Subject: Adjustable pipette, 1 to 10 µL

Hello,

Our biology laboratories need a hand-held adjustable single-channel pipette for 1 to 10 µL. Staff use one for hours, so sore thumbs and drifting settings are the main complaints. We expect 50,000 a year. Parts and assembly should cost under €18.

It must set in steps of 0.025 µL or finer, show the volume while held, and keep it during work. At 10 µL it must deliver within ±0.12 µL, as ISO 8655-2 allows. At least 5 µL more air must then clear the tip. The thumb may travel 18 mm in all. It may need 10 N until delivery ends, which must be clearly felt, and 30 N after that.

It takes our 33 mm disposable tips. The nose is 3.1 mm across at its end and widens 0.07 mm per mm over 8 mm; the tip's mouth is 3.4 mm and seats 5 mm deep. Only the tip may touch the sample. Users push tips on with up to 50 N. A tip that grips with 15 N must come off one-handed with at most 12 N of thumb force. With its tip on, the pipette must reach the bottom of a tube 100 mm deep with a 10 mm bore.

Please keep it under 80 g. It should hang on an open hand between strokes, left or right. A warm hand must not upset the delivery. Staff wipe the outside with 70% ethanol. Parts that sample vapour reaches must survive 20 minutes at 121 °C. Our service desk must be able to correct the delivery by 0.3 µL either way from outside, with a simple tool.

The maker is a normal laboratory-instrument firm. It has machining, a tool room, moulding and assembly, and suppliers for castings, sheet metal, sintered parts, ceramics, grinding, wire, rubber and standard hardware.

Regards,
Laboratory purchasing

# The design

## What ten microlitres ask of a thumb

Only the tip may touch the sample, so a piston moves air and the air moves the liquid. Three loads size the structure:

- 30 N of thumb on the plunger. The forefinger under its rest may push back just as hard.
- 50 N up the nose when a tip goes on.
- 15 N on the ejector, which is the brief's 12 N with margin.

## Piston, blow-out and ejector

| Choice | Taken | Alternative | Why it loses |
|---|---|---|---|
| Piston | 1.01 mm over 12.7 mm | 0.7 mm over 26 mm | Exceeds 18 mm of thumb travel |
| | | 1.5 mm over 5.8 mm | 0.12 µL is 0.07 mm of stroke, against 0.15 mm |
| Clearing air | Wider tube joins the piston | Piston alone goes 6.2 mm further | 18.9 mm of travel |
| Ejector | 2:1 rack and pinion | Direct push | 19 N at the thumb |
| Counter | Rings round the plunger | Drum beside it | The 15.3 mm drum and the 8.4 mm return spring need a 24 mm bore; the handle has 19.3 mm there |
| Frame | Glass-filled PBT | Milled aluminium | 1.8 times the weight, and machining on every piece |

The piston sweeps 0.801 mm² × 12.7 mm = 10.2 µL. The extra 2% is for the stretch of the air cushion.

## One turn, one microlitre

The shaft screws through a nut that can slide but not turn. The return spring holds the nut against a shoulder of the frame. Turning the shaft changes its rest height, while the stop that ends delivery stays put. Moving that stop instead would also shift the start of the blow-out.

The pitch is 1.27 mm, so one turn is 1 µL. Fifty notches on the scale ring give 0.02 µL each. Dogs end the range at 10.2 µL and the shaft's neck ends it at 0.8 µL.

The scale ring turns with the shaft through a sliding spline. Once a turn, two teeth move an eight-tooth pinion by a quarter turn, which moves the next ring by one digit. The rings run on a fixed 10 mm steel tube, which also guides the return spring.

When the button is down, it spins freely and cannot move the setting. Raised 1.5 mm, its 18 pointed splines find the ten on the shaft's clutch.

## Two stops the thumb can tell apart

Spring rates are Gd⁴/8D³n with G = 71 GPa.

- **Return spring:** 0.26 N/mm, compressed 13.5 mm at rest, gives 3.5 N. At the first stop it gives 6.9 N.
- **Second spring:** 1.0 N/mm × 9.3 mm = 9.4 N of preload under the stop sleeve. With seal friction near 0.5 N, the force jumps from about 7.4 to 17 N.
- **Blow-out spring:** 2.2 N at rest. It is weaker than the return spring at every setting, so the spring support stays down.

Past the first stop there are 3 mm left. After 0.8 mm the piston head picks up the 1.8 mm tube. The air is 0.8 × 0.80 + 2.2 × 2.54 = 6.2 µL.

The calibration nut moves the first stop 0.5 mm each way, or 0.40 µL. An O-ring brakes it, and two slots in its top take a pin tool.

## A slim nose and a tip that lets go

A 96 mm plastic nose would need a core about 1 mm thick, which would bend in the mould. A stainless tube with a 1 mm bore carries the tip's taper instead, and the cone is moulded on its upper end.

The tip is pressed by 0.05 mm on a 0.07 taper, so it is free after 0.7 mm. The ejector sleeve starts 1 mm above it and travels 5 mm. At contact the thumb needs (15 + 4.2 N of spring) / 2 = 9.6 N, plus friction.

The 50 N push goes from the stem's upper end (8.5 mm², 5.9 MPa) into the cone, and from its collar to a ledge in the handle. The ledge's root is 41 mm long and 1.16 mm thick, so it bends at 6 × 50 N × 1.35 mm / (41 × 1.16²) = 7 MPa. Screwing the cone in clamps the ledge under the frame's foot and bends it the same way for good. That force must still be worked out, with creep, and a tightening torque set.

## Keeping the hand's warmth out

The handle is a separate shell. The frame carries the whole mechanism and meets the shell at narrow flanges, with air between them.

## Materials and processes at 50,000 a year

The €18 aim decides for moulding, threads included. Metal stays where a ground surface, a spring or a thin strong rod or tube is needed.

| Pieces | Material | Process and what it asks |
|---|---|---|
| Frame, shaft, two carry pinions | PBT-GF30 | Injection moulded; open bays, end cores |
| Handle, cover, finger rest, trim ring, button, grip ring, cap, pusher, pusher trim, ejector sleeve, tag holder | PP | Injection moulded; draft, even walls, ramped beads |
| Top ring, calibration nut, stop sleeve, adjustment nut, spline sleeve, clutch, two number rings, click spring, arm | Acetal | Injection moulded; the adjustment nut's thread core unscrews |
| Scale ring, ejector pinion | PA6 | Injection moulded; unlike the plastics they rub on |
| Tip cone, seal cup, piston head, gland, two supports | PVDF | Injection moulded; the first three on grooved steel |
| Window; tip | PC; medical PP | Injection moulded on polished tools |
| Piston, blow-out tube, cone stem | Stainless 316 | Ground and polished; plain round outlines |
| Guide rod | Stainless 316 | Cold headed, with a rolled knurl |
| Counter tube | Stainless 304 | Sawn from drawn tube |
| Four springs | Stainless 301 | Coiled, closed ends |
| Name tag | Card | Die cut |

Bought: four O-rings, an M2 insert and screw, and a 2 × 12 mm pin as the ejector's axle. The piston seal is squeezed 15% and the tube seal 19%; both are greased.

## Building it round the frame

1. Mesh and time rings, pinions and spline sleeve on a nest. Lay them into the frame and press in the counter tube. Add click spring and nut.
2. Drop in second spring and stop sleeve. Screw in calibration nut and shaft, pressing the shaft's tang into the spline sleeve.
3. Build the ejector, weld pusher to trim, and push the guide rod up through spring, arm and pinions.
4. Slide on the handle. Fit tag, panes and cover, then trim ring, friction O-ring, finger rest and top ring.
5. Fit button, clutch, grip ring and cap.
6. Stack the greased pump in the cone, screw it in and twist on the sleeve. Leak test, weigh deliveries and calibrate.

## Check against the brief

| Target | Verdict |
|---|---|
| 1 to 10 µL, steps of 0.025 µL | Met: 0.8 to 10.2 µL in 0.02 µL |
| Volume visible and kept | Kept: button freewheels when down. Visibility not shown: digits must be printed on the rings, and the front window tried in left and right hands, as fingers may cover it |
| ±0.12 µL at 10 µL | To be tested by weighing |
| 5 µL of clearing air | Met: 5.8 µL with the calibration at its lowest |
| 18 mm of thumb travel | Met: 16.0 mm at the 10.2 µL end |
| 10 N, then 30 N, end felt | To be tested; worked as 7.4 N and about 25 N |
| Tip fit; only the tip touches the sample | Met: the nose has the given taper, and 10.2 µL stands 16 mm up the drawn tip, 12 mm below the nose |
| 50 N push | Open until the ledge's clamping is added to its 7 MPa (PP yields near 30); 5.9 MPa at the stem is far below PVDF's 50 or so |
| Ejection under 12 N | To be tested; 9.6 N before friction |
| Tube 100 mm deep, 10 mm bore | Met: 8.1 mm across at that depth |
| 80 g | To be tested; estimated 63 g |
| Hangs on either hand | To be tried on open hands: the hook swivels 60° each way, and its gap is 19 mm wide and 11 mm deep |
| Warm hand; ethanol | To be tested, the PC window above all |
| 121 °C for 20 minutes | To be tested for leaks afterwards; the pump is PVDF, stainless and FKM |
| 0.3 µL correction | Met: 0.40 µL each way |
| €18 | Not costed; served by moulded threads, one pinion used twice and stock steel. Parts and assembly must be priced before release |

I accept these trade-offs:

- Ribs and tongue leave about 2° of lost motion, or 0.006 µL.
- At 1 µL only 3.0 mm of the nut's thread is engaged. It carries just the return spring's 6.5 N.
- When the cone is unscrewed, the pump comes out in loose pieces, and its seals need grease again.
- The handle cannot be autoclaved.

design.py (build123d, millimetres) builds the pieces and their assembly, and ends with product, the parts list, where each made piece names the folder of its shop programs. Its other words: bodies: what moves as one, the first standing still; joins: how the copies of a body hold; joints: a tree, each at 0 in the pose drawn; stops: copies that meet at the end of a range; couples: gears, screws, belts and cables; followers: pushed along until they touch; springs: their two ends; order: each copy with the way it comes from, and how far; show: about six seconds of the product at work; stands: false if it is held, hung or bolted down; pushed: stays until it is moved on; limbs: a latch, tab or flap that bends as part of its piece; yearly: how many are made in a year; spec: the ratings, loads, sizes and flows of such a product; tolerances: datums, sizes and fits that matter, by piece. Part 1 of 2:

FILE: design.py
"""Adjustable single-channel air-displacement pipette, 1 to 10 microlitres, set to 10.0 and locked."""
import math

from build123d import *


# Heights are measured from the handle's foot; housing pieces have their origin there, on the axis.
FOOT, PLAY, DRAFT = 135, 0.1, 0.01

# Handle and cover
HANDLE_H, HANDLE_R, HANDLE_WALL, TAPER = 78.5, 11.2, 2, 0.015
FLAT_X, SLOT_Y = (7.8, 7.2), (5.4, 7.9)  # the handle's open side, at its foot and at its top
COLLAR_Z, COLLAR_R = (3.6, 4.8), 7.8  # the tip cone's collar, on which the handle's ledge bears
COVER_Z, COVER_W, COVER_T, HOOK_W = (1.6, 56), 12.8, 1.1, 5
WINDOW_Z, WINDOW_W, LEDGE = (25, 51.5), 7, 0.7
TAG_Z, TAG_W, TAG_T = (4.5, 20.8), 7.8, 0.25
TAG_R, TAG_L, TAG_ARC = HANDLE_R + TAPER * TAG_Z[0] - COVER_T, TAG_Z[1] - TAG_Z[0] - 0.8, 40

# Finger rest: its hook from the side (x, height), from below (radius, height) and in plan (x, half width)
REST_Z, RIM_Z, SWIVEL, LUG_R, LUG_ARC = 81, 95.5, 60, 11.3, 12
HOOK_TOP = [(14, RIM_Z - 0.3), (4, RIM_Z - 0.2), (-3, 96), (-9, 98.2), (-15, 101.2),
            (-21.5, 102.7), (-28.2, 100.7), (-32.7, 96), (-34.7, 89)]
HOOK_UNDER = [(12.3, 86.5), (13.4, 93), (16.4, 97.6), (21, 99.8), (25.2, 99.2), (29.6, 95.6), (32, 89)]
HOOK_SIDE = [(-3, 11.7), (-13, 8.6), (-22, 7.2), (-30, 6.8), (-37, 6)]

# Metering: 1 microlitre a turn
PISTON_D = 1.01  # sweeps 2 % over the setting, which the air cushion's stretch takes
PITCH, TURNS, BLOW_OUT, CLICKS = 1.27, 9, 3, 50
OVERRUN = 0.2  # turns past each end of the scale
STROKE = (TURNS + 1) * PITCH
SCREW_D, SCREW_L, NECK_D, STEM_D, TANG_AF, TANG_L, SOCKET_AF = 6, 15, 6.8, 8, 3.8, 9, 5
HEAD_Z, SHAFT_TOP, CORED_Z, PLUG_Z, INSERT_D, INSERT_L = 44.5, 114.9, 88.5, 112, 3, 4
NUT_H, BAY_R, TONGUE_W, TONGUE_Y = 5, 6.2, 2.4, 7.7
KEY_R, KEY_W, KEY_HUB, KEY_PLAY = 4.3, 1.4, 3.2, 0.08  # ribs that turn the scale ring, with a sixth of a click of play
DOG_R, DOG_ARC, DOG_BITE, DOG_GAP = (4.45, 5.9), 35, 0.7, 0.3  # dogs that end the range before the screw can jam
FIRST_STOP_Z, CALIBRATION_Z, CALIBRATION_D, FINE_PITCH = 78, 90, 15, 0.75
CALIBRATION_H, TRIM = 4.1, 0.5  # the nut shifts the first stop this far each way
SLEEVE_GATE_X = 6.25
BRAKE_D, BRAKE_H, BRAKE_GROOVE = 12, 2.8, (-2.2, -0.85)  # its spigot, grooved for the O-ring that locks it

# Frame
FRAME_Z, SOCKET_Z, CATCH_Z, SHELF_Z, SHOULDER_Z, FRAME_TOP = 6, 16, (14.6, 18.6), (53.2, 55), (76, 77.5), 94.5
CONE_THREAD, CROWN_R, JOURNAL_R, JOURNAL_TOP, FRICTION_Z = 12, 9, 10, 89, 84.5
DECK_X, BODY_R, BARB_W, GATE_X = 7.8, 7.7, 5, -9.9
REST_STEP = JOURNAL_TOP - 0.4  # the finger rest's step, with end play under the top ring
NUT_Z = SHOULDER_Z[0] - NUT_H
SCREW_Z = NUT_Z - OVERRUN * PITCH - DOG_GAP
NECK_Z, STEM_Z = SHOULDER_Z[0] + (TURNS + OVERRUN) * PITCH, FIRST_STOP_Z + STROKE
HALF_EYES = [(26, 28.4, 1), (51.6, 53.3, 1), (53.3, SHELF_Z[1], -1)]  # guide rod's lugs: from, to, open side

# Counter
RING_Z, RING_PITCH, DRUM_R, SCALE_H, CLICK_R = 29, 6.5, 7.65, 9.4, 6
COUNTER_MODULE, RING_TEETH, CARRY_TEETH, LOCK_R, ROOT_R, TOOTH_R, CARRY_HUB = 0.7, 20, 8, 7.5, 6.1, 7.57, 1.9
AXIS_R, AXIS_WALL, AXIS_TOP, HUB_Z = 5, 0.5, 46.5, (4.8, 7.2)  # the tube on which the rings turn; the scale ring's hub
LOCK_Z, DRUM_Z, CARRY_DROP = 1.3, 2.4, 1.1  # locking disc and drum begin above a ring's foot, its pinion below it
SCALE_Z, CARRY_Z = RING_Z + 2 * RING_PITCH, RING_Z + RING_PITCH - CARRY_DROP
ROD_X, ROD_D, ROD_TOP, KNURL_D, ROD_HEAD = COUNTER_MODULE * (RING_TEETH + CARRY_TEETH) / 2, 2, 63, 2.1, (2.8, 0.6)
PRESSURE_ANGLE, BACKLASH = 25, 0.07

# Button
BUTTON_Z, BUTTON_R, LIFT, SPLINES, SPLINE_W, GRIP_Z, GRIP_H = 111.5, 9.2, 1.5, 18, 0.7, 5.4, 3.4
CLUTCH_Z, SPLINE_H, CLUTCH_H, CAP_Z, SCREW_HEAD = 4, 1.45, 3.15, GRIP_Z + GRIP_H, 2
NIB_Z, NIB_R, RIDGE_R = (SPLINE_H + CLUTCH_H) / 2, 6.43, 6.17

# Ejector
EJECT, EJECT_MODULE, EJECT_TEETH, AXLE_D, AXLE_L, AXLE_X, AXLE_Z, RACK_W = 5, 0.6, 12, 2, 12, 12.5, 72, 4.2
PINION_R = EJECT_MODULE * EJECT_TEETH / 2
ARM_X, ARM_R, ARM_EDGE, ARM_TOP, ARM_WALL, WEB_Z = 7.8, 8.3, 8.1, 75.5, 1.3, (24, 60)
SEAT_Z, TWIST_AT, TWIST, LUG_REACH, ROD_WAY = 8.5, -11, 24, 12.8, ROD_HEAD[0] / 2 + 0.15
PUSHER_Z, PUSHER_X, PUSHER_EDGE, TRIM_W, LIP_Z = 39, 7.1, 7.75, 1.8, 46
WELD_Z, WELD_Y, WELD_H = (46, 78), 8.9, 0.5  # tongues of the trim's shear joint
PUSHER_ROWS = [(PUSHER_Z, 17.8, 9.8), (77, 18.5, 10), (81, 18.8, 10.05), (85, 20, 10.1), (89, 22, 10.1), (93, 23, 10.1),
               (97, 23.2, 10.1)]  # height, reach, half width

# Pump; piston, tube and both seals run greased
CHAMBER_Z, CHAMBER_R, CONE_TOP, CORD, GROOVE_L = -5, 4.3, 14, 1, 1.5
PISTON_SQUEEZE, TUBE_SQUEEZE = 0.15, 0.19
TUBE_D, TUBE_BORE, TUBE_Z, TUBE_TOP = 1.8, 1.3, -8.5, 7.5
CUP_Z, CUP_H, SEAL_Z, GLAND_TOP, PISTON_L = 7, 5.2, 8.7, 23, 38
GLAND_Z = SEAL_Z + CORD  # the gland's nose lies on the piston seal, which the blow-out spring presses against it
SEAL_R, GROOVE_R = PISTON_D / 2 + CORD * (1 - PISTON_SQUEEZE), TUBE_D / 2 + CORD * (1 - TUBE_SQUEEZE)
GUIDE_R = PISTON_D / 2 + 0.05
FLANGE_Z = (12.5, 13.3)  # the gland's flange, shut in under the spring support
CONE_STEM_D, BORE_D, CONE_STEM_TOP, CONE_FOOT, SPANNER_AF, SPANNER_Z = 3.9, 1, -11, -23, 11, -0.5
BOOST_GAP = 0.8  # the blow-out tube starts this far past the first stop

# Standard faces "tip 10" and "tip cone 10"
TIP_L, TIP_MOUTH, NOSE_D, NOSE_TAPER, NOSE_L, TIP_SEAT, TIP_COLLAR = 33, 3.4, 3.1, 0.07, 8, 5, 8
NOSE_Z, SLEEVE_Z = TIP_L - TIP_SEAT - FOOT, TIP_L + 1 - FOOT

# Coil springs: wire, outside, active coils, free length, seat, fitted length
SPRINGS = {
    "Return spring": (0.65, 8.4, 13, 42, SOCKET_Z, HEAD_Z - SOCKET_Z),
    "Second spring": (0.85, 13.1, 2.5, 18, SHOULDER_Z[1], CALIBRATION_Z - BRAKE_H - 1 - SHOULDER_Z[1]),
    # weaker than the return spring at every setting, so that the spring support stays down on the tip cone
    "Blow-out spring": (0.5, 5.1, 7, 13.5, CHAMBER_Z + 1.2, CUP_Z - CHAMBER_Z - 1.2),
    "Ejector spring": (0.45, 3.3, 17, 19, SEAT_Z, WEB_Z[0] - SEAT_Z),
}
CUT, KEEP = Mode.SUBTRACT, Mode.INTERSECT


def skin(z):
    return HANDLE_R + TAPER * z


def bore(z):
    return skin(z) - HANDLE_WALL


def outline(*points):
    """A face through corners; a corner given as a list is a run of spline points."""
    runs = [p if isinstance(p, list) else [p] for p in points]
    edges = [Edge.make_spline([Vector(p) for p in run]) for run in runs if len(run) > 1]
    edges += [Edge.make_line(a[-1], b[0]) for a, b in zip(runs, runs[1:] + runs[:1])]
    return Face(Wire(edges))


def turn(*points, x=0, mode=Mode.ADD):
    """Revolves an outline of (radius, height) about an upright axis."""
    return revolve(Pos(x, 0) * (Plane.XZ * outline(*points)), Axis((x, 0, 0), (0, 0, 1)), mode=mode)


def rise(face, z0, z1, taper=0, mode=Mode.ADD):
    """Extrudes a plan from one height to another."""
    return extrude(Pos(0, 0, z0) * face, abs(z1 - z0), (0, 0, z1 - z0), taper=taper, mode=mode)


def across(points, y0, y1, mode=Mode.ADD):
    """Extrudes a side outline of (x, height) from y0 to y1."""
    return extrude(Pos(0, y0, 0) * (Plane.XZ * outline(*points)), abs(y1 - y0), (0, y1 - y0, 0), mode=mode)


def block(x0, x1, y0, y1, z0, z1, mode=Mode.ADD):
    return rise(outline((x0, y0), (x1, y0), (x1, y1), (x0, y1)), z0, z1, mode=mode)


def front(width, heights, slope=0.02, mode=Mode.ADD):
    """A drafted prism through the handle's front, of that size at the skin; a positive slope opens outward."""
    way = 1 if slope > 0 else -1
    wide_end = Face.make_rect(width + 10 * abs(slope), heights[1] - heights[0] + 10 * abs(slope))
    plane = Plane((0, -HANDLE_R - 5 * way, sum(heights) / 2), (1, 0, 0), (0, way, 0))
    return extrude(plane * wide_end, 10, taper=math.degrees(abs(slope)), mode=mode)


def shell(outer, inner, z0=-1, z1=HANDLE_H, mode=Mode.ADD):
    """The layer between two depths under the handle's skin."""
    return turn((skin(z0) - inner, z0), (skin(z0) - outer, z0), (skin(z1) - outer, z1), (skin(z1) - inner, z1), mode=mode)


def polar(r, angle):
    return r * math.cos(math.radians(angle)), r * math.sin(math.radians(angle))


def sector(r0, r1, a0, a1):
    arcs = [Edge.make_three_point_arc(*(polar(r, a) for a in (a0, (a0 + a1) / 2, a1))) for r in (r0, r1)]
    return Face(Wire([*arcs, *(Edge.make_line(polar(r0, a), polar(r1, a)) for a in (a0, a1))]))


def disc(r):
    return Face(Wire.make_circle(r))


def hexagon(flats):
    return outline(*(polar(flats / math.sqrt(3), 60 * k) for k in range(6)))


def star(count, *steps):
    """A toothed plan: steps are (radius, share of the pitch)."""
    return outline(*(polar(r, (k + share) * 360 / count) for k in range(count) for r, share in steps))


def splines(places, r0, r1, root, point):
    """Radial teeth at the given places, counted in pitches; their ends are pointed, so that they find their gaps."""
    half = SPLINE_W / 2
    shoulder = point - math.copysign(half, point - root)
    section = Plane.YZ.offset(r0) * outline((-half - 0.02, root), (half + 0.02, root), (half, shoulder), (0, point), (-half, shoulder))
    return extrude([Rot(0, 0, k * 360 / SPLINES) * section for k in places], r1 - r0 if point > root else r0 - r1)


def key_plan(play=0.0):
    """Four ribs, one of them wider, so that the scale ring goes on one way."""
    reach, half = KEY_R + 2 * play, (KEY_W + play) / 2
    ribs = [outline((-half, -w), (reach, -w), (reach, w), (-half, w)) for w in (half, half + 0.3, half, half)]
    return Sketch() + [Rot(0, 0, 90 * k) * rib for k, rib in enumerate(ribs)]


def tang_plan(flats):
    """A hexagon with one corner off, so that the spline sleeve goes on one way."""
    return hexagon(flats) - outline((flats / 2 - 0.2, -2), (4, -2), (4, 2), (flats / 2 - 0.2, 2))


def teeth(module, count, root, tip, places):
    """Involute teeth at the given places, counted in pitches from the x axis."""
    pitch = module * count / 2
    base = pitch * math.cos(math.radians(PRESSURE_ANGLE))
    roll = lambda r: math.sqrt(max(r / base, 1) ** 2 - 1) - math.acos(min(base / r, 1))
    half = lambda r: math.degrees((math.pi * module / 2 - BACKLASH) / 2 / pitch + roll(pitch) - roll(r))
    radii = max(base, root), (max(base, root) + tip) / 2, tip
    flanks = [Edge.make_three_point_arc(*(polar(r, s * half(r)) for r in radii)) for s in (-1, 1)]
    heel = [flanks[0] @ 0, polar(root - 0.2, -half(radii[0])), polar(root - 0.2, half(radii[0])), flanks[1] @ 0]
    tooth = Face(Wire([*flanks, Edge.make_line(flanks[0] @ 1, flanks[1] @ 1), *map(Edge.make_line, heel, heel[1:])]))
    return Sketch([Rot(0, 0, k * 360 / count) * tooth for k in places])


def rack(pitch_x, way, back_x, gaps):
    """Side outline of a rack whose teeth point that way along x; one gap lies level with the axle."""
    step, lean = math.pi * EJECT_MODULE, math.tan(math.radians(PRESSURE_ANGLE))
    flank = [(d * EJECT_MODULE, step / 4 + BACKLASH / 2 + d * EJECT_MODULE * lean) for d in (-1.25, 1)]
    gap = [(d, -h) for d, h in flank[::-1]] + flank
    points = [(pitch_x + way * d, AXLE_Z + k * step + h) for k in gaps for d, h in gap][2:-2]
    return [(back_x, points[0][1]), *points, (back_x, points[-1][1])]


def bay(plan, z0, z1, mode=Mode.ADD):
    """A room in the frame whose floor and ceiling open toward the front; they have these heights on the axis."""
    wedge = outline((-15, z0 - 15 * DRAFT), (15, z0 + 15 * DRAFT), (15, z1 - 15 * DRAFT), (-15, z1 + 15 * DRAFT))
    with BuildPart() as room:
        rise(plan, z0 - 1, z1 + 1)
        extrude(Plane.YZ * wedge, 15, both=True, mode=KEEP)
    return add(room.part, mode=mode)


def half_eye(z0, z1, side, mode=Mode.ADD):
    """A seat for the guide rod that is open to one side."""
    r = ROD_D / 2 + 0.03
    return rise(Pos(ROD_X, 0) * (disc(r) + outline((-r, 0), (r, 0), (r + 0.3, 30 * side), (-r - 0.3, 30 * side))),
                z0, z1, mode=mode)


def make_frame():
    ring_bay, flange, catch, under, over = DRUM_R + 0.5, CATCH_Z[1] - 1.6, CATCH_Z[1], *SHOULDER_Z
    with BuildPart() as frame:
        turn((0, FRAME_Z), (bore(FRAME_Z) - PLAY, FRAME_Z), (bore(FRAME_Z) - PLAY, SEAT_Z), (BODY_R, SEAT_Z), (BODY_R, flange),
             (bore(flange) - PLAY, flange), (bore(flange) - PLAY, catch), (BODY_R, catch), (BODY_R, RING_Z - 1.5),
             (9.4, RING_Z - 1.5), (9.4, SHELF_Z[0]), (bore(SHELF_Z[0]) - PLAY, SHELF_Z[0]), (bore(SHELF_Z[0]) - PLAY, SHELF_Z[1]),
             (0, SHELF_Z[1]))
        block(DECK_X, 12, -12, 12, 0, SHELF_Z[1], mode=CUT)
        # bay for the counter, open to the front and to the carry pinions
        mouth = outline((-ring_bay, 0), (-ring_bay - 0.03, -2.5), (-12, -2.5), (-12, -12), (12, -12), (12, 5), (6, 5))
        bay(disc(ring_bay) + mouth, RING_Z - 0.06, SHELF_Z[0] + 0.05, mode=CUT)
        # cradles that hold the carry pinions until the guide rod is in
        hook = outline((6.9, 6), (6.6, 5), (7.9, 2.3), (ROD_X, 0), (ROD_X + CARRY_HUB + PLAY, 0), (ROD_X + 2.2, -1), (ROD_X + 3.2, -1),
                       (ROD_X + 3.1, 2.6), (8.4, 5.4)) - Pos(ROD_X, 0) * disc(CARRY_HUB + PLAY)
        for k in (0, 1):
            rise(hook, CARRY_Z + k * RING_PITCH + 3.7, CARRY_Z + k * RING_PITCH + 5.5)
        # walls between which the nut slides, and a groove for its tongue
        rise(disc(BODY_R), SHELF_Z[1], under)
        block(-2.7, 2.7, BAY_R, TONGUE_Y + 1.6, SHELF_Z[1], under)
        rise(outline((-BODY_R, 0), (0.07 - BODY_R, -BAY_R), (BODY_R - 0.07, -BAY_R), (BODY_R, 0)), SHELF_Z[1], under)
        # head: shoulder, journal with its O-ring groove, crown with a groove for the top ring's bead
        turn((0, under - 0.2), (BODY_R, under - 0.2), (bore(under) - PLAY, under + 0.2),
             (bore(under) - PLAY, HANDLE_H - PLAY), (JOURNAL_R, HANDLE_H - PLAY),
             (JOURNAL_R, FRICTION_Z - 1.1), (8.9, FRICTION_Z - 1.1), (8.9, FRICTION_Z + 1.1), (JOURNAL_R, FRICTION_Z + 1.1),
             (JOURNAL_R, JOURNAL_TOP), (CROWN_R - 0.4, JOURNAL_TOP), (CROWN_R - 0.4, JOURNAL_TOP + 1.3),
             (CROWN_R, JOURNAL_TOP + 1.8), (CROWN_R, FRAME_TOP - 1), (CROWN_R - 0.45, FRAME_TOP), (0, FRAME_TOP))
        bay(disc(BAY_R) + outline((-BAY_R, 0), (-BAY_R - 0.12, -12), (BAY_R + 0.12, -12), (BAY_R, 0))
            + Face.make_rect(TONGUE_W + PLAY, 2 * (TONGUE_Y + 0.2)), SHELF_Z[0] - 1, under, mode=CUT)
        block(-12, GATE_X, -5, 5, under - 0.5, HANDLE_H - PLAY, mode=CUT)  # flat for the gate
        block(FLAT_X[1] + PLAY, 9, -8.1, 8.1, HANDLE_H + PLAY, REST_Z - 0.2)  # key for the trim ring
        rise(sector(JOURNAL_R - 0.5, LUG_R, -LUG_ARC, LUG_ARC), HANDLE_H + PLAY, REST_Z + 1.8)  # stop for the finger rest
        across(rack(AXLE_X - PINION_R, 1, BAY_R + 1, range(-4, 3)), -RACK_W / 2, RACK_W / 2)
        with BuildPart():  # barb that keys the handle, and keeps it on while the tip cone is out
            turn((7, CATCH_Z[0]), (9.3, CATCH_Z[0]), (10.15, CATCH_Z[0] + 1.2), (10.15, catch), (7, catch))
            block(-BARB_W / 2, BARB_W / 2, -12, 0, *CATCH_Z, mode=KEEP)
        # lugs for the guide rod: one eye, then half eyes, the last of which opens to the other side
        block(7.2, ROD_X + 2.6, -2.6, 2.6, FRAME_Z, SEAT_Z)
        rise(Pos(ROD_X, 0) * disc(ROD_D / 2 + 0.02), FRAME_Z, SEAT_Z, mode=CUT)
        for z0, z1, side in HALF_EYES:
            block(ring_bay if RING_Z < z0 < SHELF_Z[0] else 7.2, ROD_X + 2.3, -2, 2, z0, z1)
            half_eye(z0, z1, side, mode=CUT)
        # sockets for tip cone and counter tube below, and for the stop sleeve and calibration nut above
        turn((0, FRAME_Z), (CONE_THREAD / 2, FRAME_Z), (CONE_THREAD / 2, CONE_TOP + 0.5), (5.57, CONE_TOP + 0.5), (5.55, SOCKET_Z),
             (AXIS_R + PLAY, SOCKET_Z), (AXIS_R - 0.03, SOCKET_Z + 1), (AXIS_R - 0.03, RING_Z + 0.5), (0, RING_Z + 0.5), mode=CUT)
        turn((0, under - 0.5), (5.15, under - 0.5), (5.15, over), (6.77, over), (6.87, CALIBRATION_Z - TRIM - 0.5),
             (7.1, CALIBRATION_Z - TRIM), (CALIBRATION_D / 2, CALIBRATION_Z - TRIM),
             (CALIBRATION_D / 2, FRAME_TOP), (0, FRAME_TOP), mode=CUT)
    return frame.part


def side_slot(mode=Mode.ADD):
    """The opening in the handle through which the ejector reaches the frame."""
    slot = outline((-SLOT_Y[0], 0), (SLOT_Y[0], 0), (SLOT_Y[1], HANDLE_H), (-SLOT_Y[1], HANDLE_H))
    return extrude(Plane.YZ.offset(4) * slot, 6, mode=mode)


def make_handle():
    with BuildPart() as handle:
        turn((8.78, 0), (HANDLE_R - 0.4, 0), (skin(0.4), 0.4), (skin(HANDLE_H), HANDLE_H), (bore(HANDLE_H), HANDLE_H),
             (bore(FRAME_Z), FRAME_Z), (8.8, FRAME_Z),
             (6.3, FRAME_Z - 0.25), (6.3, COLLAR_Z[1]), (8.4, COLLAR_Z[1]), (8.7, COLLAR_Z[1] - 0.3))  # ledge
        across([(FLAT_X[0], 0), (20, 0), (20, HANDLE_H), (FLAT_X[1], HANDLE_H)], -20, 20, mode=CUT)
        side_slot(CUT)
        with BuildPart(mode=CUT):
            front(COVER_W, COVER_Z)
            shell(-1, COVER_T, mode=KEEP)
        front(WINDOW_W - 0.6, (WINDOW_Z[0] + 0.3, WINDOW_Z[1] - 0.3), mode=CUT)
        front(BARB_W + 0.3, (CATCH_Z[0] - 0.2, CATCH_Z[1] + 0.2), mode=CUT)  # takes the frame's barb
        for z in (COVER_Z[0], COVER_Z[1] - 1.7):  # slots for the cover's hooks
            front(HOOK_W + 0.4, (z, z + 1.7), mode=CUT)
        rise(sector(8, bore(0) - 0.02, -110, -70), 0, COLLAR_Z[0], mode=CUT)  # room for the lower hook
        with BuildPart(mode=CUT):  # nail notch behind the cover's corner
            block(-7.5, -3.6, -12, 0, -1, 4)
            shell(-1, COVER_T + 0.5, mode=KEEP)
    return handle.part


def pane(width, heights, depth, clear=0.0, mode=Mode.ADD):
    """A pane in the cover, with a ledge at each end that the cover holds down."""
    with BuildPart() as glass:
        front(width - 2 * clear, (heights[0] + clear, heights[1] - clear), -0.02)
        shell(0 if clear else -1, depth, mode=KEEP)
        for z in (heights[0] - LEDGE + clear, heights[1] - 0.2 - clear):
            with BuildPart():
                front(width - 2 * clear, (z, z + LEDGE + 0.2), -0.02)
                shell(COVER_T / 2 + clear, COVER_T if clear else depth, mode=KEEP)
    return add(glass.part, mode=mode)


def make_cover():
    with BuildPart() as cover:
        front(COVER_W - PLAY, (COVER_Z[0] + PLAY / 2, COVER_Z[1] - PLAY / 2), -0.01)
        shell(0, COVER_T, mode=KEEP)
        pane(WINDOW_W, WINDOW_Z, 2, mode=CUT)
        pane(TAG_W, TAG_Z, 2, mode=CUT)
        # hooks; the lower one is ramped, so that a nail lifts the cover off
        for z, way, ramp, h in ((COVER_Z[0] + PLAY, -1, 0.5, 0.4), (COVER_Z[1] - PLAY, 1, 0, 0.5)):
            back = -math.sqrt(bore(z) ** 2 - (HOOK_W / 2) ** 2) + 0.15
            hook = [(-skin(z) + 0.6, 0), (back - ramp / 2, 0), (back + ramp / 2, h), (back + 0.45, h),
                    (back + 0.8, 0), (back + 0.8, -1), (-skin(z) + 0.6, -1)]
            extrude(Plane.YZ * outline(*[(y, z + way * dz) for y, dz in hook]), HOOK_W / 2, both=True)
    return cover.part


def make_window():
    with BuildPart() as window:
        pane(WINDOW_W, WINDOW_Z, COVER_T, 0.08)
        block(-0.15, 0.15, -14, -skin(WINDOW_Z[1]) + 0.15, WINDOW_Z[1] - 3, WINDOW_Z[1], mode=CUT)  # index of the fine scale
    return window.part


def make_tag_holder():
    with BuildPart() as holder:
        pane(TAG_W, TAG_Z, COVER_T - TAG_T, 0.08)
    return holder.part


def make_name_tag():
    with BuildPart() as tag:
        rise(sector(TAG_R, TAG_R + TAG_T, -90 - TAG_ARC / 2, -90 + TAG_ARC / 2), 0, TAG_L)
    return tag.part


def make_trim_ring():
    r, h = skin(HANDLE_H), REST_Z - HANDLE_H
    with BuildPart() as ring:
        turn((JOURNAL_R + PLAY, 0), [(r, 0), (r + 0.35, h / 2), (r, h)], (JOURNAL_R + PLAY, h))
        block(FLAT_X[1], 20, -20, 20, 0, h, mode=CUT)
    return ring.part


def make_finger_rest():
    side = [HOOK_TOP, (HOOK_TOP[-1][0], REST_Z - 1), (HOOK_TOP[0][0], REST_Z - 1)]
    plans = [Pos(0, 0, z) * outline([(x, y + grow) for x, y in HOOK_SIDE], [(x, -y - grow) for x, y in HOOK_SIDE[::-1]])
             for z, grow in ((85, -0.1), (105, 0.4))]
    with BuildPart() as rest:
        turn((0, HOOK_UNDER[0][1]), HOOK_UNDER, (40, HOOK_UNDER[-1][1]), (40, 105), (0, 105))
        loft(plans, mode=KEEP)
        across(side, -20, 20, mode=KEEP)
        fillet(rest.edges().filter_by(lambda edge: edge.center().X < -14), 1)
        with BuildPart():
            turn((0, REST_Z), (12.45, REST_Z), (12.85, 105), (0, 105))
            across(side, -20, 20, mode=KEEP)
        turn((0, REST_Z), (JOURNAL_R + 0.6, REST_Z), (JOURNAL_R + 0.18, REST_Z + 0.7), (JOURNAL_R + PLAY, REST_STEP),
             (10.9, REST_STEP), [(11, RIM_Z), (11.8, 98.8), (15, 103)], (15, 105), (0, 105), mode=CUT)
        # groove for the frame's stop
        rise(sector(JOURNAL_R - 0.2, LUG_R + 0.15, -SWIVEL - LUG_ARC, SWIVEL + LUG_ARC), REST_Z, REST_Z + 2, mode=CUT)
    return rest.part


def make_top_ring():
    h = FRAME_TOP - JOURNAL_TOP + PLAY
    with BuildPart() as ring:
        turn((CROWN_R, 0), (10.8, 0), (10.73, h + 1), (9.2, h + 1.2), (7.2, h + 0.9),
             (7.2, h), (CROWN_R + 0.03, h), (CROWN_R + 0.07, 1.85),
             (CROWN_R - 0.33, 1.35), (CROWN_R - 0.33, 0.9))  # bead, ramped both ways
    return ring.part


def make_calibration_nut():
    h, root, (low, high) = CALIBRATION_H, BRAKE_D / 2 + 0.04, BRAKE_GROOVE
    with BuildPart() as nut:
        turn((STEM_D / 2 + PLAY, -BRAKE_H), (6.7, -BRAKE_H), (6.7, low), (root, low), (root, high), (6.7, high), (6.7, 0),
             (CALIBRATION_D / 2, 0), (CALIBRATION_D / 2, h), (5.1, h), (4.9, h + 0.7), (STEM_D / 2 + 0.18, h + 0.7))
        for a in (0, 180):  # slots for the service tool
            rise(sector(5.2, 6.4, a + 45, a + 135), h, h - 2.8, mode=CUT)
    return nut.part


def make_stop_sleeve():
    top, step = CALIBRATION_Z - BRAKE_H - FIRST_STOP_Z, SHOULDER_Z[1] + BLOW_OUT - FIRST_STOP_Z
    with BuildPart() as sleeve:
        turn((NECK_D / 2 + 0.2, -1.3), (5, -1.3), (5.05, step), (5.55, step), (5.6, top - 1), (6.65, top - 1), (6.65, top),
             (STEM_D / 2 + 0.65, top), (STEM_D / 2 + 0.25, top - 1), (STEM_D / 2 + 0.12, 0), (NECK_D / 2 + 0.2, 0))
        block(SLEEVE_GATE_X, 7, -3, 3, top - 1, top, mode=CUT)  # flat for the gate
    return sleeve.part


def make_adjustment_nut():
    r, plate = BAY_R - PLAY, NUT_H - 2.5
    with BuildPart() as nut:
        rise(disc(r) + outline((-r, 0), (-r - 0.08, -r), (r + 0.08, -r), (r, 0)), plate, NUT_H)
        block(-TONGUE_W / 2, TONGUE_W / 2, 0, TONGUE_Y, plate, NUT_H)
        for s in (-1, 1):  # a bar across the middle is left to bear on the shoulder
            block(-9, 9, s * 1.4, s * 9, NUT_H - 0.3, NUT_H, mode=CUT)
        rise(disc(DOG_R[0] - 0.25), 0, NUT_H)  # hub, and seat for the shaft's neck
        rise(sector(4, DOG_R[1], -90, DOG_ARC - 90), 0, plate)
        rise(disc(SCREW_D / 2), 0, NUT_H, mode=CUT)
    return nut.part


def make_shaft():
    relief, floor = SCREW_Z + SCREW_L, PLUG_Z - INSERT_L - 0.5
    with BuildPart() as shaft:
        # screw, relief that clears the nut's crests, neck, and stem, whose shoulder lands on the stop sleeve
        turn((0, SCREW_Z), (SCREW_D / 2, SCREW_Z), (SCREW_D / 2, relief), (2.1, relief), (2.1, NECK_Z - 0.2), (2.3, NECK_Z),
             (NECK_D / 2 - 0.15, NECK_Z), (NECK_D / 2, NECK_Z + 0.4), (NECK_D / 2, STEM_Z), (STEM_D / 2, STEM_Z),
             (STEM_D / 2, SHAFT_TOP), (0, SHAFT_TOP))
        rise(tang_plan(TANG_AF), SCREW_Z - TANG_L, SCREW_Z)  # carries the spline sleeve
        chamfer(shaft.faces().sort_by(Axis.Z)[0].edges(), 0.3)
        flutes = Sketch([Pos(polar(7.45, 30 + 60 * k)) * disc(4) for k in range(6)])
        rise(flutes, STEM_Z + 1.5, BUTTON_Z - 0.5, mode=CUT)
        # coring, seat for the insert and socket for the clutch
        turn((0, CORED_Z), (1.15, CORED_Z), (1.4, floor), (INSERT_D / 2, floor), (INSERT_D / 2, PLUG_Z), (0, PLUG_Z), mode=CUT)
        rise(hexagon(SOCKET_AF + PLAY), PLUG_Z, SHAFT_TOP, mode=CUT)
    return shaft.part


def make_spline_sleeve():
    pivot, floor, dog = HEAD_Z + 0.3, SCREW_Z - TANG_L - 0.5, -90 - 360 * OVERRUN
    with BuildPart() as sleeve:
        # peg on which the piston head pivots, socket and flange
        turn((0, pivot), (0.7, pivot), (1, pivot + 0.3), (1, pivot + 1.4), (1.2, pivot + 1.4), (1.2, floor - 2.5),
             (KEY_HUB, floor - 1), (KEY_HUB, SCREW_Z - 1.3), (DOG_R[1], SCREW_Z - 1.3), (DOG_R[1], SCREW_Z), (0, SCREW_Z))
        rise(key_plan(), pivot + 1.4, SCREW_Z)
        rise(sector(*DOG_R, dog - DOG_ARC, dog), SCREW_Z, SCREW_Z + DOG_GAP + DOG_BITE)
        block(KEY_R + 1, 7, -4, 4, SCREW_Z - 2, SCREW_Z, mode=CUT)  # flat for the gate
        rise(tang_plan(TANG_AF - 0.06), floor, SCREW_Z, mode=CUT)
    return sleeve.part


def make_clutch():
    plug, r = PLUG_Z - BUTTON_Z - CLUTCH_Z, 6
    nib = outline((r - 0.1, NIB_Z - 0.58), (NIB_R, NIB_Z - 0.05), (NIB_R, NIB_Z + 0.05), (r - 0.1, NIB_Z + 0.58))
    with BuildPart() as clutch:
        rise(hexagon(SOCKET_AF), plug, 0)
        chamfer(clutch.faces().sort_by(Axis.Z)[0].edges(), 0.3)
        rise(disc(4.35), 0, SPLINE_H)
        splines([k + side for side in (0, SPLINES / 2) for k in range(-2, 3)], 4.2, 5.5, SPLINE_H, 0.05)
        rise(disc(3.6), SPLINE_H, CLUTCH_H)
        for a in (0, 180):  # spring arms, each with a nib whose ramps stand at 45 degrees
            rise(sector(3.4, r, a + 25, a + 60), SPLINE_H, CLUTCH_H)
            rise(sector(r - 1, r, a + 60, a + 129), SPLINE_H, CLUTCH_H)
            revolve(Rot(0, 0, a + 118) * (Plane.XZ * nib), Axis.Z, 11)
        rise(disc(1.15), plug, CLUTCH_H, mode=CUT)
    return clutch.part


def make_button():
    floor, deck, ridge, flank = CLUTCH_Z - LIFT, CLUTCH_Z - 0.15, CLUTCH_Z + NIB_Z - LIFT / 2, LIFT / 2 - PLAY
    with BuildPart() as button:
        turn((STEM_D / 2 + PLAY, 0), (5.2, 0), (5.5, 0.3), (5.55, 1.5), [(6.5, 1.8), (7.9, 3.2), (8.8, GRIP_Z - 0.7)],
             (8.82, GRIP_Z), (7.8, GRIP_Z), (7.75, CAP_Z),
             (6.45, CAP_Z), (6.2, CAP_Z - 0.4), (6.2, CAP_Z - 0.6), (6.5, CAP_Z - 0.95),  # ramped bead for the cap
             (6.48, ridge + flank), (RIDGE_R, ridge + flank - 0.31),  # ridge for the clutch's nibs
             (RIDGE_R - 0.01, ridge - flank + 0.31), (6.47, ridge - flank),
             (6.45, deck), (5.73, deck), (5.7, floor), (STEM_D / 2 + PLAY + 0.03, floor))
        splines([k + 0.5 for k in range(SPLINES)], 4.55, 5.8, floor, deck)
        for s in (-1, 1):  # flats that key the grip ring
            across([(s * 7.32, GRIP_Z), (s * 8, GRIP_Z), (s * 8, CAP_Z), (s * 7.28, CAP_Z)], -4, 4, mode=CUT)
    return button.part


def make_grip_ring():
    crown = (0, BUTTON_R - 0.2), (GRIP_H / 2, BUTTON_R), (GRIP_H, BUTTON_R - 0.2)
    with BuildPart() as ring:
        loft([Pos(0, 0, z) * star(48, (r, 0), (r - 0.1, 0.5)) for z, r in crown], ruled=True)
        with BuildPart(mode=CUT):
            turn((0, 0), (7.87, 0), (7.82, GRIP_H), (0, GRIP_H))
            across([(-7.39, 0), (7.39, 0), (7.35, GRIP_H), (-7.35, GRIP_H)], -9, 9, mode=KEEP)
    return ring.part


def make_cap():
    pivot = CLUTCH_Z + CLUTCH_H + SCREW_HEAD - CAP_Z
    with BuildPart() as cap:
        turn((0, 1.3), (0.6, 1.3), (0.65, pivot), (1.45, pivot), (1.55, 1.25),  # pivot on the screw's head
             (4.6, 1.1), (5.2, 0.6), (5.25, -1.5), (6.2, -1.5), (6.47, -1.1), (6.47, -0.94), (6.16, -0.58), (6.16, 0),
             (8.7, 0), [(8.68, 0.6), (8, 1.5), (6.6, 2.2), (3.5, 2.6), (0, 2.7)])
    return cap.part


def counter_ring(drum_top):
    """Two carry teeth, locking disc and drum, without its printed digits; the carry has just been made."""
    digit = 360 / 10
    with BuildPart() as ring:
        turn((0, 0), (ROOT_R, 0), (ROOT_R, DRUM_Z), (DRUM_R + DRAFT * (drum_top - DRUM_Z), DRUM_Z), (DRUM_R, drum_top), (0, drum_top))
        rise(teeth(COUNTER_MODULE, RING_TEETH, ROOT_R, TOOTH_R, (0.5, 1.5)), PLAY, DRUM_Z)
        rise(sector(ROOT_R - 0.2, LOCK_R, 3 * digit / 4, 360 + digit / 4), LOCK_Z, DRUM_Z)
    return ring.part


def journal(top):
    """A ring's bore on the counter tube, with a lead-in."""
    return turn((0, 0), (AXIS_R + 0.35, 0), (AXIS_R + 0.05 + DRAFT * top, 0.3), (AXIS_R + 0.05, top), (0, top), mode=CUT)


def make_number_ring():
    with BuildPart() as ring:
        add(counter_ring(5.2))
        rise(disc(ROOT_R), 5.2, RING_PITCH)
        rise(teeth(COUNTER_MODULE, RING_TEETH, ROOT_R, TOOTH_R, [k + 0.5 for k in range(RING_TEETH)]), 5.2, RING_PITCH - PLAY)
        journal(RING_PITCH)
    return ring.part


def make_scale_ring():
    top = SHELF_Z[0] - SCALE_Z - 0.2
    with BuildPart() as ring:
        add(counter_ring(SCALE_H))
        rise(star(CLICKS, (CLICK_R, -0.45), (CLICK_R - 0.25, 0), (CLICK_R, 0.45)), SCALE_H, top)  # notches
        journal(HUB_Z[0])
        turn((0, HUB_Z[1]), (4.8, HUB_Z[1]), (4.85, top), (0, top), mode=CUT)
        rise(disc(KEY_HUB + 0.15) + key_plan(KEY_PLAY), *HUB_Z, mode=CUT)
        tick = outline((0, 0.15 - DRUM_R), (-0.25, -0.1 - DRUM_R), (0.25, -0.1 - DRUM_R))
        for count, length in ((CLICKS, 2), (10, 2.8)):  # fine scale, a long tick at each digit
            rise(Sketch([Rot(0, 0, k * 360 / count) * tick for k in range(count)]), SCALE_H, SCALE_H - length, mode=CUT)
    return ring.part


def make_counter_tube():  # also guides the return spring
    with BuildPart() as tube:
        rise(disc(AXIS_R) - disc(AXIS_R - AXIS_WALL), 0, AXIS_TOP - SOCKET_Z)
    return tube.part


def make_carry_pinion():
    tip, hole = COUNTER_MODULE * (CARRY_TEETH / 2 + 1), ROD_D / 2 + 0.05
    short, long = CARRY_DROP + LOCK_Z - 2 * PLAY, CARRY_DROP + DRUM_Z - PLAY
    with BuildPart() as pinion:
        rise(disc(CARRY_HUB), 0, RING_PITCH)
        rise(disc(2), 0, long)
        rise(teeth(COUNTER_MODULE, CARRY_TEETH, 2, tip, range(0, CARRY_TEETH, 2)), 0, short)
        rise(teeth(COUNTER_MODULE, CARRY_TEETH, 2, tip, range(1, CARRY_TEETH, 2)), 0, long)  # these lie on the locking disc
        turn((0, 0), (hole + 0.3, 0), (hole, 0.3), (hole, RING_PITCH), (0, RING_PITCH), mode=CUT)
    return pinion.part


def make_click_spring():  # its round nibs run greased
    h, outer, inner = SHELF_Z[0] - SCALE_Z - SCALE_H - 0.3, bore(SCALE_Z + SCALE_H) - PLAY, CLICK_R + 0.2
    nib = CLICK_R - 0.08  # centre of the nib as moulded; a notch holds it 0.2 further out
    with BuildPart() as spring:
        rise(sector(8.7, outer, -90, -40), 0, h + 1.3)
        block(BAY_R + 0.02, 12, -12, 0, h, h + 2, mode=CUT)  # what stands above the arms is a key in the frame
        rise(sector(inner, 8.8, -90, -65), 0, h)
        block(inner, inner + 0.9, -6.4, 0.6, 0, h)
        rise(outline((inner, -0.6), (inner, 0.6), (nib - 0.2, 0.22), (nib - 0.2, -0.22)) + Pos(nib, 0) * disc(0.3), 0, h)
        mirror(about=Plane.YZ)
    return spring.part


def pointed(d, point, end, groove=None):
    """Outline of a rod with a lead-in at one end, and perhaps a groove that anchors it in a moulding."""
    r, way = d / 2, math.copysign(1, end - point)
    anchor = [(r - cut, groove + way * z) for cut, z in ((0, -0.7), (0.1, -0.5), (0.1, 0.5), (0, 0.7))] if groove else []
    return (0, point), (r - 0.15, point), (r, point + way * 0.5), *anchor, (r, end), (0, end)


PISTON = pointed(PISTON_D, -PISTON_L - 1, -1, groove=-4)
TUBE = pointed(TUBE_D, 0, TUBE_TOP - TUBE_Z, groove=CUP_Z - 1 - TUBE_Z)
CONE_STEM = ((0, NOSE_Z), (NOSE_D / 2, NOSE_Z), (CONE_STEM_D / 2, NOSE_Z + (CONE_STEM_D - NOSE_D) / NOSE_TAPER),
             *[(CONE_STEM_D / 2 - cut, CONE_STEM_TOP - groove + z) for groove in (8, 4)  # anchors for the tip cone
               for cut, z in ((0, -0.8), (0.25, -0.5), (0.25, 0.5), (0, 0.8))],
             (CONE_STEM_D / 2, CONE_STEM_TOP), (0, CONE_STEM_TOP))
ROD = ((0, -ROD_HEAD[1]), (ROD_HEAD[0] / 2, -ROD_HEAD[1]), (ROD_HEAD[0] / 2, 0), (KNURL_D / 2, 0), (KNURL_D / 2, 2.3), (ROD_D / 2, 2.5),
       (ROD_D / 2, ROD_TOP - FRAME_Z - 0.8), (0.55, ROD_TOP - FRAME_Z), (0, ROD_TOP - FRAME_Z))


def make_guide_rod():  # slips through the frame's eye until its knurl bites and its head lands
    with BuildPart() as rod:
        turn(*ROD)
    return rod.part


def arm_body(wall=0.0, mode=Mode.ADD):
    return turn((0, 0), (ARM_R - 0.6 - max(wall, 0.4), 0), (ARM_R - 0.6 - wall, 0.4), (ARM_R - wall, PUSHER_Z),
                (ARM_R - wall, ARM_TOP), (0, ARM_TOP), x=ARM_X, mode=mode)


def axle_hole(reach, mode=Mode.ADD):
    return extrude(Plane.XZ * Pos(AXLE_X, AXLE_Z) * disc(AXLE_D / 2 - 0.01), reach, both=True, mode=mode)


def make_arm():
    with BuildPart() as arm:
        arm_body()
        arm_body(ARM_WALL, mode=CUT)
        with BuildPart():  # webs, and cheeks for the axle
            for z in WEB_Z:
                block(ARM_X, 17, -9, 9, z, z + 2)
            for s in (-1, 1):
                block(10.8, 17, s * (RACK_W / 2 + 0.2), s * 9, AXLE_Z - 2.5, ARM_TOP)
            with BuildPart():  # twist joint: floor, end wall, roof, and a catch that the lug passes by springing the arm out
                block(9.6, 17, -9, 0.6, 0, 1.4)
                block(9.6, 17, -9, -4.1, 0, 3.5)
                block(8, 17, -9, 9, 3.5, 5.5)
                rise(outline((LUG_REACH - 0.7, 0.2), (13.1, -1.1), (17, -1.1), (17, 1.4), (13.1, 1.4)), 0, 3.5)
                block(0, ROD_X + ROD_WAY, -ROD_WAY, ROD_WAY, 0, 5.5, mode=CUT)
            arm_body(ARM_WALL / 2, mode=KEEP)
        block(-1, ARM_EDGE, -9, 9, 0, ARM_TOP, mode=CUT)
        for z in WEB_Z:  # eyes for the guide rod
            block(DECK_X + PLAY, ROD_X, -2, 2, z, z + 2)
        for s in (-1, 1):  # track for the pusher's lips
            block(7, PUSHER_EDGE + 1.2, s * 6, s * 9, LIP_Z - EJECT, ARM_TOP, mode=CUT)
        block(13, 17, -RACK_W / 2 - 0.2, RACK_W / 2 + 0.2, WEB_Z[1] + 2, ARM_TOP, mode=CUT)
        block(13, 17, -1.6, 1.6, LIP_Z, LIP_Z + EJECT + 3, mode=CUT)  # slot for the pusher's stop
        rise(Pos(ROD_X, 0) * disc(ROD_D / 2 + 0.08), WEB_Z[0], WEB_Z[1] + 2, mode=CUT)
        axle_hole(9, mode=CUT)
    return arm.part


def make_ejector_pinion():
    root = PINION_R - 1.25 * EJECT_MODULE
    with BuildPart() as pinion:
        rise(disc(root), -RACK_W / 2, RACK_W / 2)
        rise(teeth(EJECT_MODULE, EJECT_TEETH, root, PINION_R + EJECT_MODULE, range(EJECT_TEETH)), -RACK_W / 2, RACK_W / 2)
        rise(disc(AXLE_D / 2 + 0.08), -RACK_W / 2, RACK_W / 2, mode=CUT)
        rise(disc(2.6) - disc(1.5), -RACK_W / 2, 0.6 - RACK_W / 2, mode=CUT)  # pocket for the gate
    return pinion.part


def oval(z, reach, half):
    return Pos(PUSHER_X, 0, z) * Rot(0, 0, 180) * Face(Wire([Edge.make_ellipse(reach - PUSHER_X, half)]))


def pusher_top(drop=0.0):
    return [(6, RIM_Z - drop), (12, RIM_Z - 0.5 - drop), (18, RIM_Z - 2.2 - drop), (24, RIM_Z - 5.2 - drop)]


def pusher_room(mode=CUT):
    """The pusher's hollow: round where it slides on the arm, wider under the thumb pad."""
    with BuildPart() as room:
        turn((0, PUSHER_Z - 1), (ARM_R + 0.2, PUSHER_Z - 1), (ARM_R + 0.2, 97), (0, 97), x=ARM_X)
        across([(10, 83), (16, 83), (19.6, 89), (19.6, 97), (10, 97)], -3.5, 3.5)
        across([pusher_top(1.6), (24, 100), (6, 100)], -12, 12, mode=CUT)
    return add(room.part, mode=mode)


def weld_tongues(mode=Mode.ADD):
    """The shear joint that locates the pusher on its trim, as welded."""
    x, inner = PUSHER_EDGE + TRIM_W, ARM_R + 0.2 if mode == Mode.ADD else 0
    for s in (-1, 1):
        block(x, x + WELD_H, s * inner, s * WELD_Y, *WELD_Z, mode=mode)


def make_pusher():
    with BuildPart() as pusher:
        loft([oval(*row) for row in PUSHER_ROWS[:2]])
        loft([oval(*row) for row in PUSHER_ROWS[1:]])
        across([pusher_top(), (24, 100), (6, 100)], -12, 12, mode=CUT)
        block(-20, PUSHER_EDGE, -12, 12, 0, 100, mode=CUT)
        fillet(pusher.edges().filter_by(lambda e: e.center().Z > 88 and e.center().X > 15), 1)
        pusher_room()
        turn((0, REST_Z), (12.75, REST_Z), (13, 100), (0, 100), mode=CUT)
        block(0, PUSHER_EDGE + TRIM_W, -12, 12, 0, REST_Z, mode=CUT)
        block(0, 30, -12, 12, 0, PUSHER_Z + TRIM_W, mode=CUT)
        weld_tongues(CUT)
        root = AXLE_X + PINION_R + 1.25 * EJECT_MODULE
        block(14, root, -RACK_W / 2 - PLAY, RACK_W / 2 + PLAY, AXLE_Z - 4.5, 84, mode=CUT)  # room for the pinion
        across(rack(AXLE_X + PINION_R, -1, root + 0.3, range(-2, 5)), -RACK_W / 2 - PLAY, RACK_W / 2 + PLAY)
        block(14.9, 16.6, -1.4, 1.4, LIP_Z + EJECT, LIP_Z + EJECT + 3)
    return pusher.part


def trim_corner(mode=Mode.ADD):
    """What rounds the trim's lower corner."""
    corner = outline((0, 0), (TRIM_W, 0), (TRIM_W, TRIM_W), (0, TRIM_W)) - Pos(TRIM_W, TRIM_W) * disc(TRIM_W)
    return extrude(Plane.XZ * Pos(PUSHER_EDGE, PUSHER_Z) * corner, 12, both=True, mode=mode)


def make_pusher_trim():
    with BuildPart() as trim:
        loft([oval(z, reach + 0.3, half + 0.3) for z, reach, half in (PUSHER_ROWS[0], PUSHER_ROWS[2])], ruled=True)
        block(-20, PUSHER_EDGE, -12, 12, 0, 100, mode=CUT)
        block(PUSHER_EDGE + TRIM_W, 30, -12, 12, PUSHER_Z + TRIM_W, 100, mode=CUT)
        rise(Pos(ARM_X, 0) * disc(ARM_R + 0.2), PUSHER_Z, PUSHER_Z + TRIM_W, mode=CUT)
        block(0, 30, -ARM_R - 0.2, ARM_R + 0.2, PUSHER_Z + TRIM_W, 100, mode=CUT)
        for s in (-1, 1):  # lips behind the arm's edges
            block(PUSHER_EDGE, PUSHER_EDGE + 1.1, s * 7.2, s * 9, LIP_Z, ARM_TOP)
        weld_tongues()
        trim_corner(CUT)
    return trim.part


def make_ejector_sleeve():
    with BuildPart() as sleeve:
        turn((1.95, SLEEVE_Z), (2.65, SLEEVE_Z), (2.95, SLEEVE_Z + 2.5), (3.65, -78),
             [(4.2, -17), (4.7, -13.8), (6.2, -11.6), (8, -10.3)],
             (8.35, -9.6), (8.45, 0.4), (7.8, 0.4), (7.75, 3.4), (6.65, 3.4), (6.5, -8), (4, -12.2), (3.35, -16),
             (3.27, CONE_FOOT), (2.15, SLEEVE_Z + 4))
        rise(sector(7.2, 9.3, -18, 18), 0.4, 3.4)  # pad that takes the arm's thrust
        block(8, LUG_REACH, -1.5, 1.5, 1.5, 3.4)  # lug of the twist joint
    return sleeve.part


def make_tip_cone():
    low, high = COLLAR_Z
    with BuildPart() as cone:
        turn((1, CONE_FOOT), (3.05, CONE_FOOT), (3.15, -15), (3.8, -12), (4.3, -11), (6.25, -7.4), (6.4, low),
             (COLLAR_R, low), (COLLAR_R, high),  # collar that takes the hand's push from the handle
             (CONE_THREAD / 2, high), (CONE_THREAD / 2, CONE_TOP), (CHAMBER_R + 0.2, CONE_TOP), (CHAMBER_R, CHAMBER_Z),
             (GROOVE_R + 0.2, CHAMBER_Z), (GROOVE_R, CHAMBER_Z - 0.35), (GROOVE_R, CHAMBER_Z - GROOVE_L),
             (TUBE_D / 2 + 0.2, CHAMBER_Z - GROOVE_L), (TUBE_D / 2 + 0.15, CONE_STEM_TOP))
        turn(*CONE_STEM, mode=CUT)
        with BuildPart(mode=CUT):  # hexagon for a spanner, below the handle's foot
            rise(disc(8), SPANNER_Z, -10)
            rise(hexagon(SPANNER_AF), SPANNER_Z, -10, taper=0.5, mode=CUT)
    return cone.part


def make_cone_stem():  # thick-walled steel tube with the face "tip cone 10", in place of a long cored bore
    with BuildPart() as stem:
        turn(*CONE_STEM)
        rise(disc(BORE_D / 2), NOSE_Z, CONE_STEM_TOP, mode=CUT)
    return stem.part


def make_seal_support():
    with BuildPart() as support:
        turn((TUBE_D / 2 + PLAY, 0), (CHAMBER_R - PLAY, 0), (CHAMBER_R - PLAY, 1.2),
             (1.95, 1.2), (1.85, 3.2), (TUBE_D / 2 + PLAY, 3.2))
    return support.part


def make_spring_support():
    drop = CONE_TOP - FLANGE_Z[1]
    with BuildPart() as support:
        turn((2.1, -drop), (CHAMBER_R, -drop), (CHAMBER_R + PLAY, 0), (5.45, 0),
             (5.45, SOCKET_Z - CONE_TOP), (2.1, SOCKET_Z - CONE_TOP))
    return support.part


def make_blow_out_tube():
    with BuildPart() as tube:
        turn(*TUBE)
        rise(disc(TUBE_BORE / 2), 0, TUBE_TOP - TUBE_Z, mode=CUT)
    return tube.part

def make_seal_cup():  # its land under the seal keeps the piston off the steel tube
    floor = SEAL_Z - CUP_Z
    with BuildPart() as cup:
        turn((GUIDE_R, -2.5), (1.85, -2.5), (1.95, 0), (3.3, 0), (3.4, CUP_H), (2.05, CUP_H), (2.05, floor + 1.9),
             (SEAL_R + 0.25, floor + 1.9), (SEAL_R, floor + 1.4), (SEAL_R, floor), (GUIDE_R, floor))
        turn(*[(r, z + TUBE_Z - CUP_Z) for r, z in TUBE], mode=CUT)
    return cup.part


def make_gland():  # only its nose bears, on the seal
    under, over, top = (z - GLAND_Z for z in (*FLANGE_Z, GLAND_TOP))
    with BuildPart() as gland:
        turn((GUIDE_R, 0), (SEAL_R - 0.04, 0), (SEAL_R - 0.04, 1.2), (1.8, 1.2), (2, 1.5), (2, under), (3.3, under), (3.3, over),
             (2, over), (1.88, top), (1, top), (0.85, 2.5), (GUIDE_R, 2))
    return gland.part


def make_piston():
    with BuildPart() as piston:
        turn(*PISTON)
    return piston.part


def make_piston_head():
    low = GLAND_TOP + STROKE + BOOST_GAP - HEAD_Z
    with BuildPart() as head:
        turn((0, low), (2, low), (2.2, -1.4), (3.1, -1), (3.45, 0), (4.1, 0), (4.1, 1.2), (3.8, 1.5), (1.1, 1.5), (1.1, 0.3), (0, 0.3))
        turn(*PISTON, mode=CUT)
    return head.part


def make_tip():
    shoulder = TIP_L - TIP_COLLAR  # the collar of "tip 10" starts 3 above the body's step
    with BuildPart() as tip:
        turn((0.2, 0), (0.48, 0), (0.75, 8), (1.35, 22), (1.75, 22), (1.85, shoulder), (2.3, shoulder), (2.38, TIP_L),
             (TIP_MOUTH / 2, TIP_L), ((TIP_MOUTH - NOSE_TAPER * NOSE_L) / 2, TIP_L - NOSE_L), (0.95, 22), (0.4, 8))
    return tip.part


def make_spring(name):
    wire, outside, *_, fitted = SPRINGS[name]
    with BuildPart() as spring:
        rise(disc(outside / 2) - disc(outside / 2 - wire), 0, fitted)
    return spring.part


def make_o_ring(inside, cord):
    with BuildPart() as ring:
        Torus((inside + cord) / 2, cord / 2)
    return ring.part


def make_axle():
    with BuildPart() as axle:
        rise(disc(AXLE_D / 2), 0, AXLE_L)
        chamfer(axle.edges().filter_by(GeomType.CIRCLE), 0.2)
    return axle.part


def make_insert():
    with BuildPart() as insert:
        rise(disc(INSERT_D / 2) - disc(1), 0, -INSERT_L)
    return insert.part


def make_clutch_screw():
    with BuildPart() as screw:
        turn((0, -10), (0.75, -10), (1, -9.75), (1, 0), (1.9, 0), (1.9, SCREW_HEAD - 0.2), (1.75, SCREW_HEAD), (0, SCREW_HEAD))
        rise(hexagon(1.5), SCREW_HEAD, 1, mode=CUT)
    return screw.part


def at(z, x=0, y=0):
    return [x, y, FOOT + z]


def on(z, x=0, y=0, spin=(0, 0, 0)):
    return Location(at(z, x, y), spin)


if __name__ == "__main__":
    number_ring, carry_pinion = make_number_ring(), make_carry_pinion()
    assembly = Compound(children=[
        on(0) * make_frame(),  # Frame-1
        on(0) * make_handle(),  # Handle-1
        on(0) * make_cover(),  # Cover-1
        on(0) * make_window(),  # Window-1
        on(0) * make_tag_holder(),  # Tag holder-1
        on(TAG_Z[0] + 0.4, spin=(math.degrees(TAPER), 0, 0)) * make_name_tag(),  # Name tag-1
        on(HANDLE_H) * make_trim_ring(),  # Trim ring-1
        on(FRICTION_Z) * make_o_ring(17.5, 1.5),  # Friction O-ring-1
        on(0) * make_finger_rest(),  # Finger rest-1
        on(JOURNAL_TOP) * make_top_ring(),  # Top ring-1
        on(CALIBRATION_Z) * make_calibration_nut(),  # Calibration nut-1
        on(CALIBRATION_Z + sum(BRAKE_GROOVE) / 2) * make_o_ring(BRAKE_D, CORD),  # Calibration O-ring-1
        on(FIRST_STOP_Z) * make_stop_sleeve(),  # Stop sleeve-1
        on(SPRINGS["Second spring"][4]) * make_spring("Second spring"),  # Second spring-1
        on(NUT_Z) * make_adjustment_nut(),  # Adjustment nut-1
        on(0) * make_shaft(),  # Shaft-1
        on(0) * make_spline_sleeve(),  # Spline sleeve-1
        on(PLUG_Z) * make_insert(),  # Insert-1
        on(BUTTON_Z + CLUTCH_Z) * make_clutch(),  # Clutch-1
        on(BUTTON_Z + CLUTCH_Z + CLUTCH_H) * make_clutch_screw(),  # Clutch screw with thread lock-1
        on(BUTTON_Z) * make_button(),  # Button-1
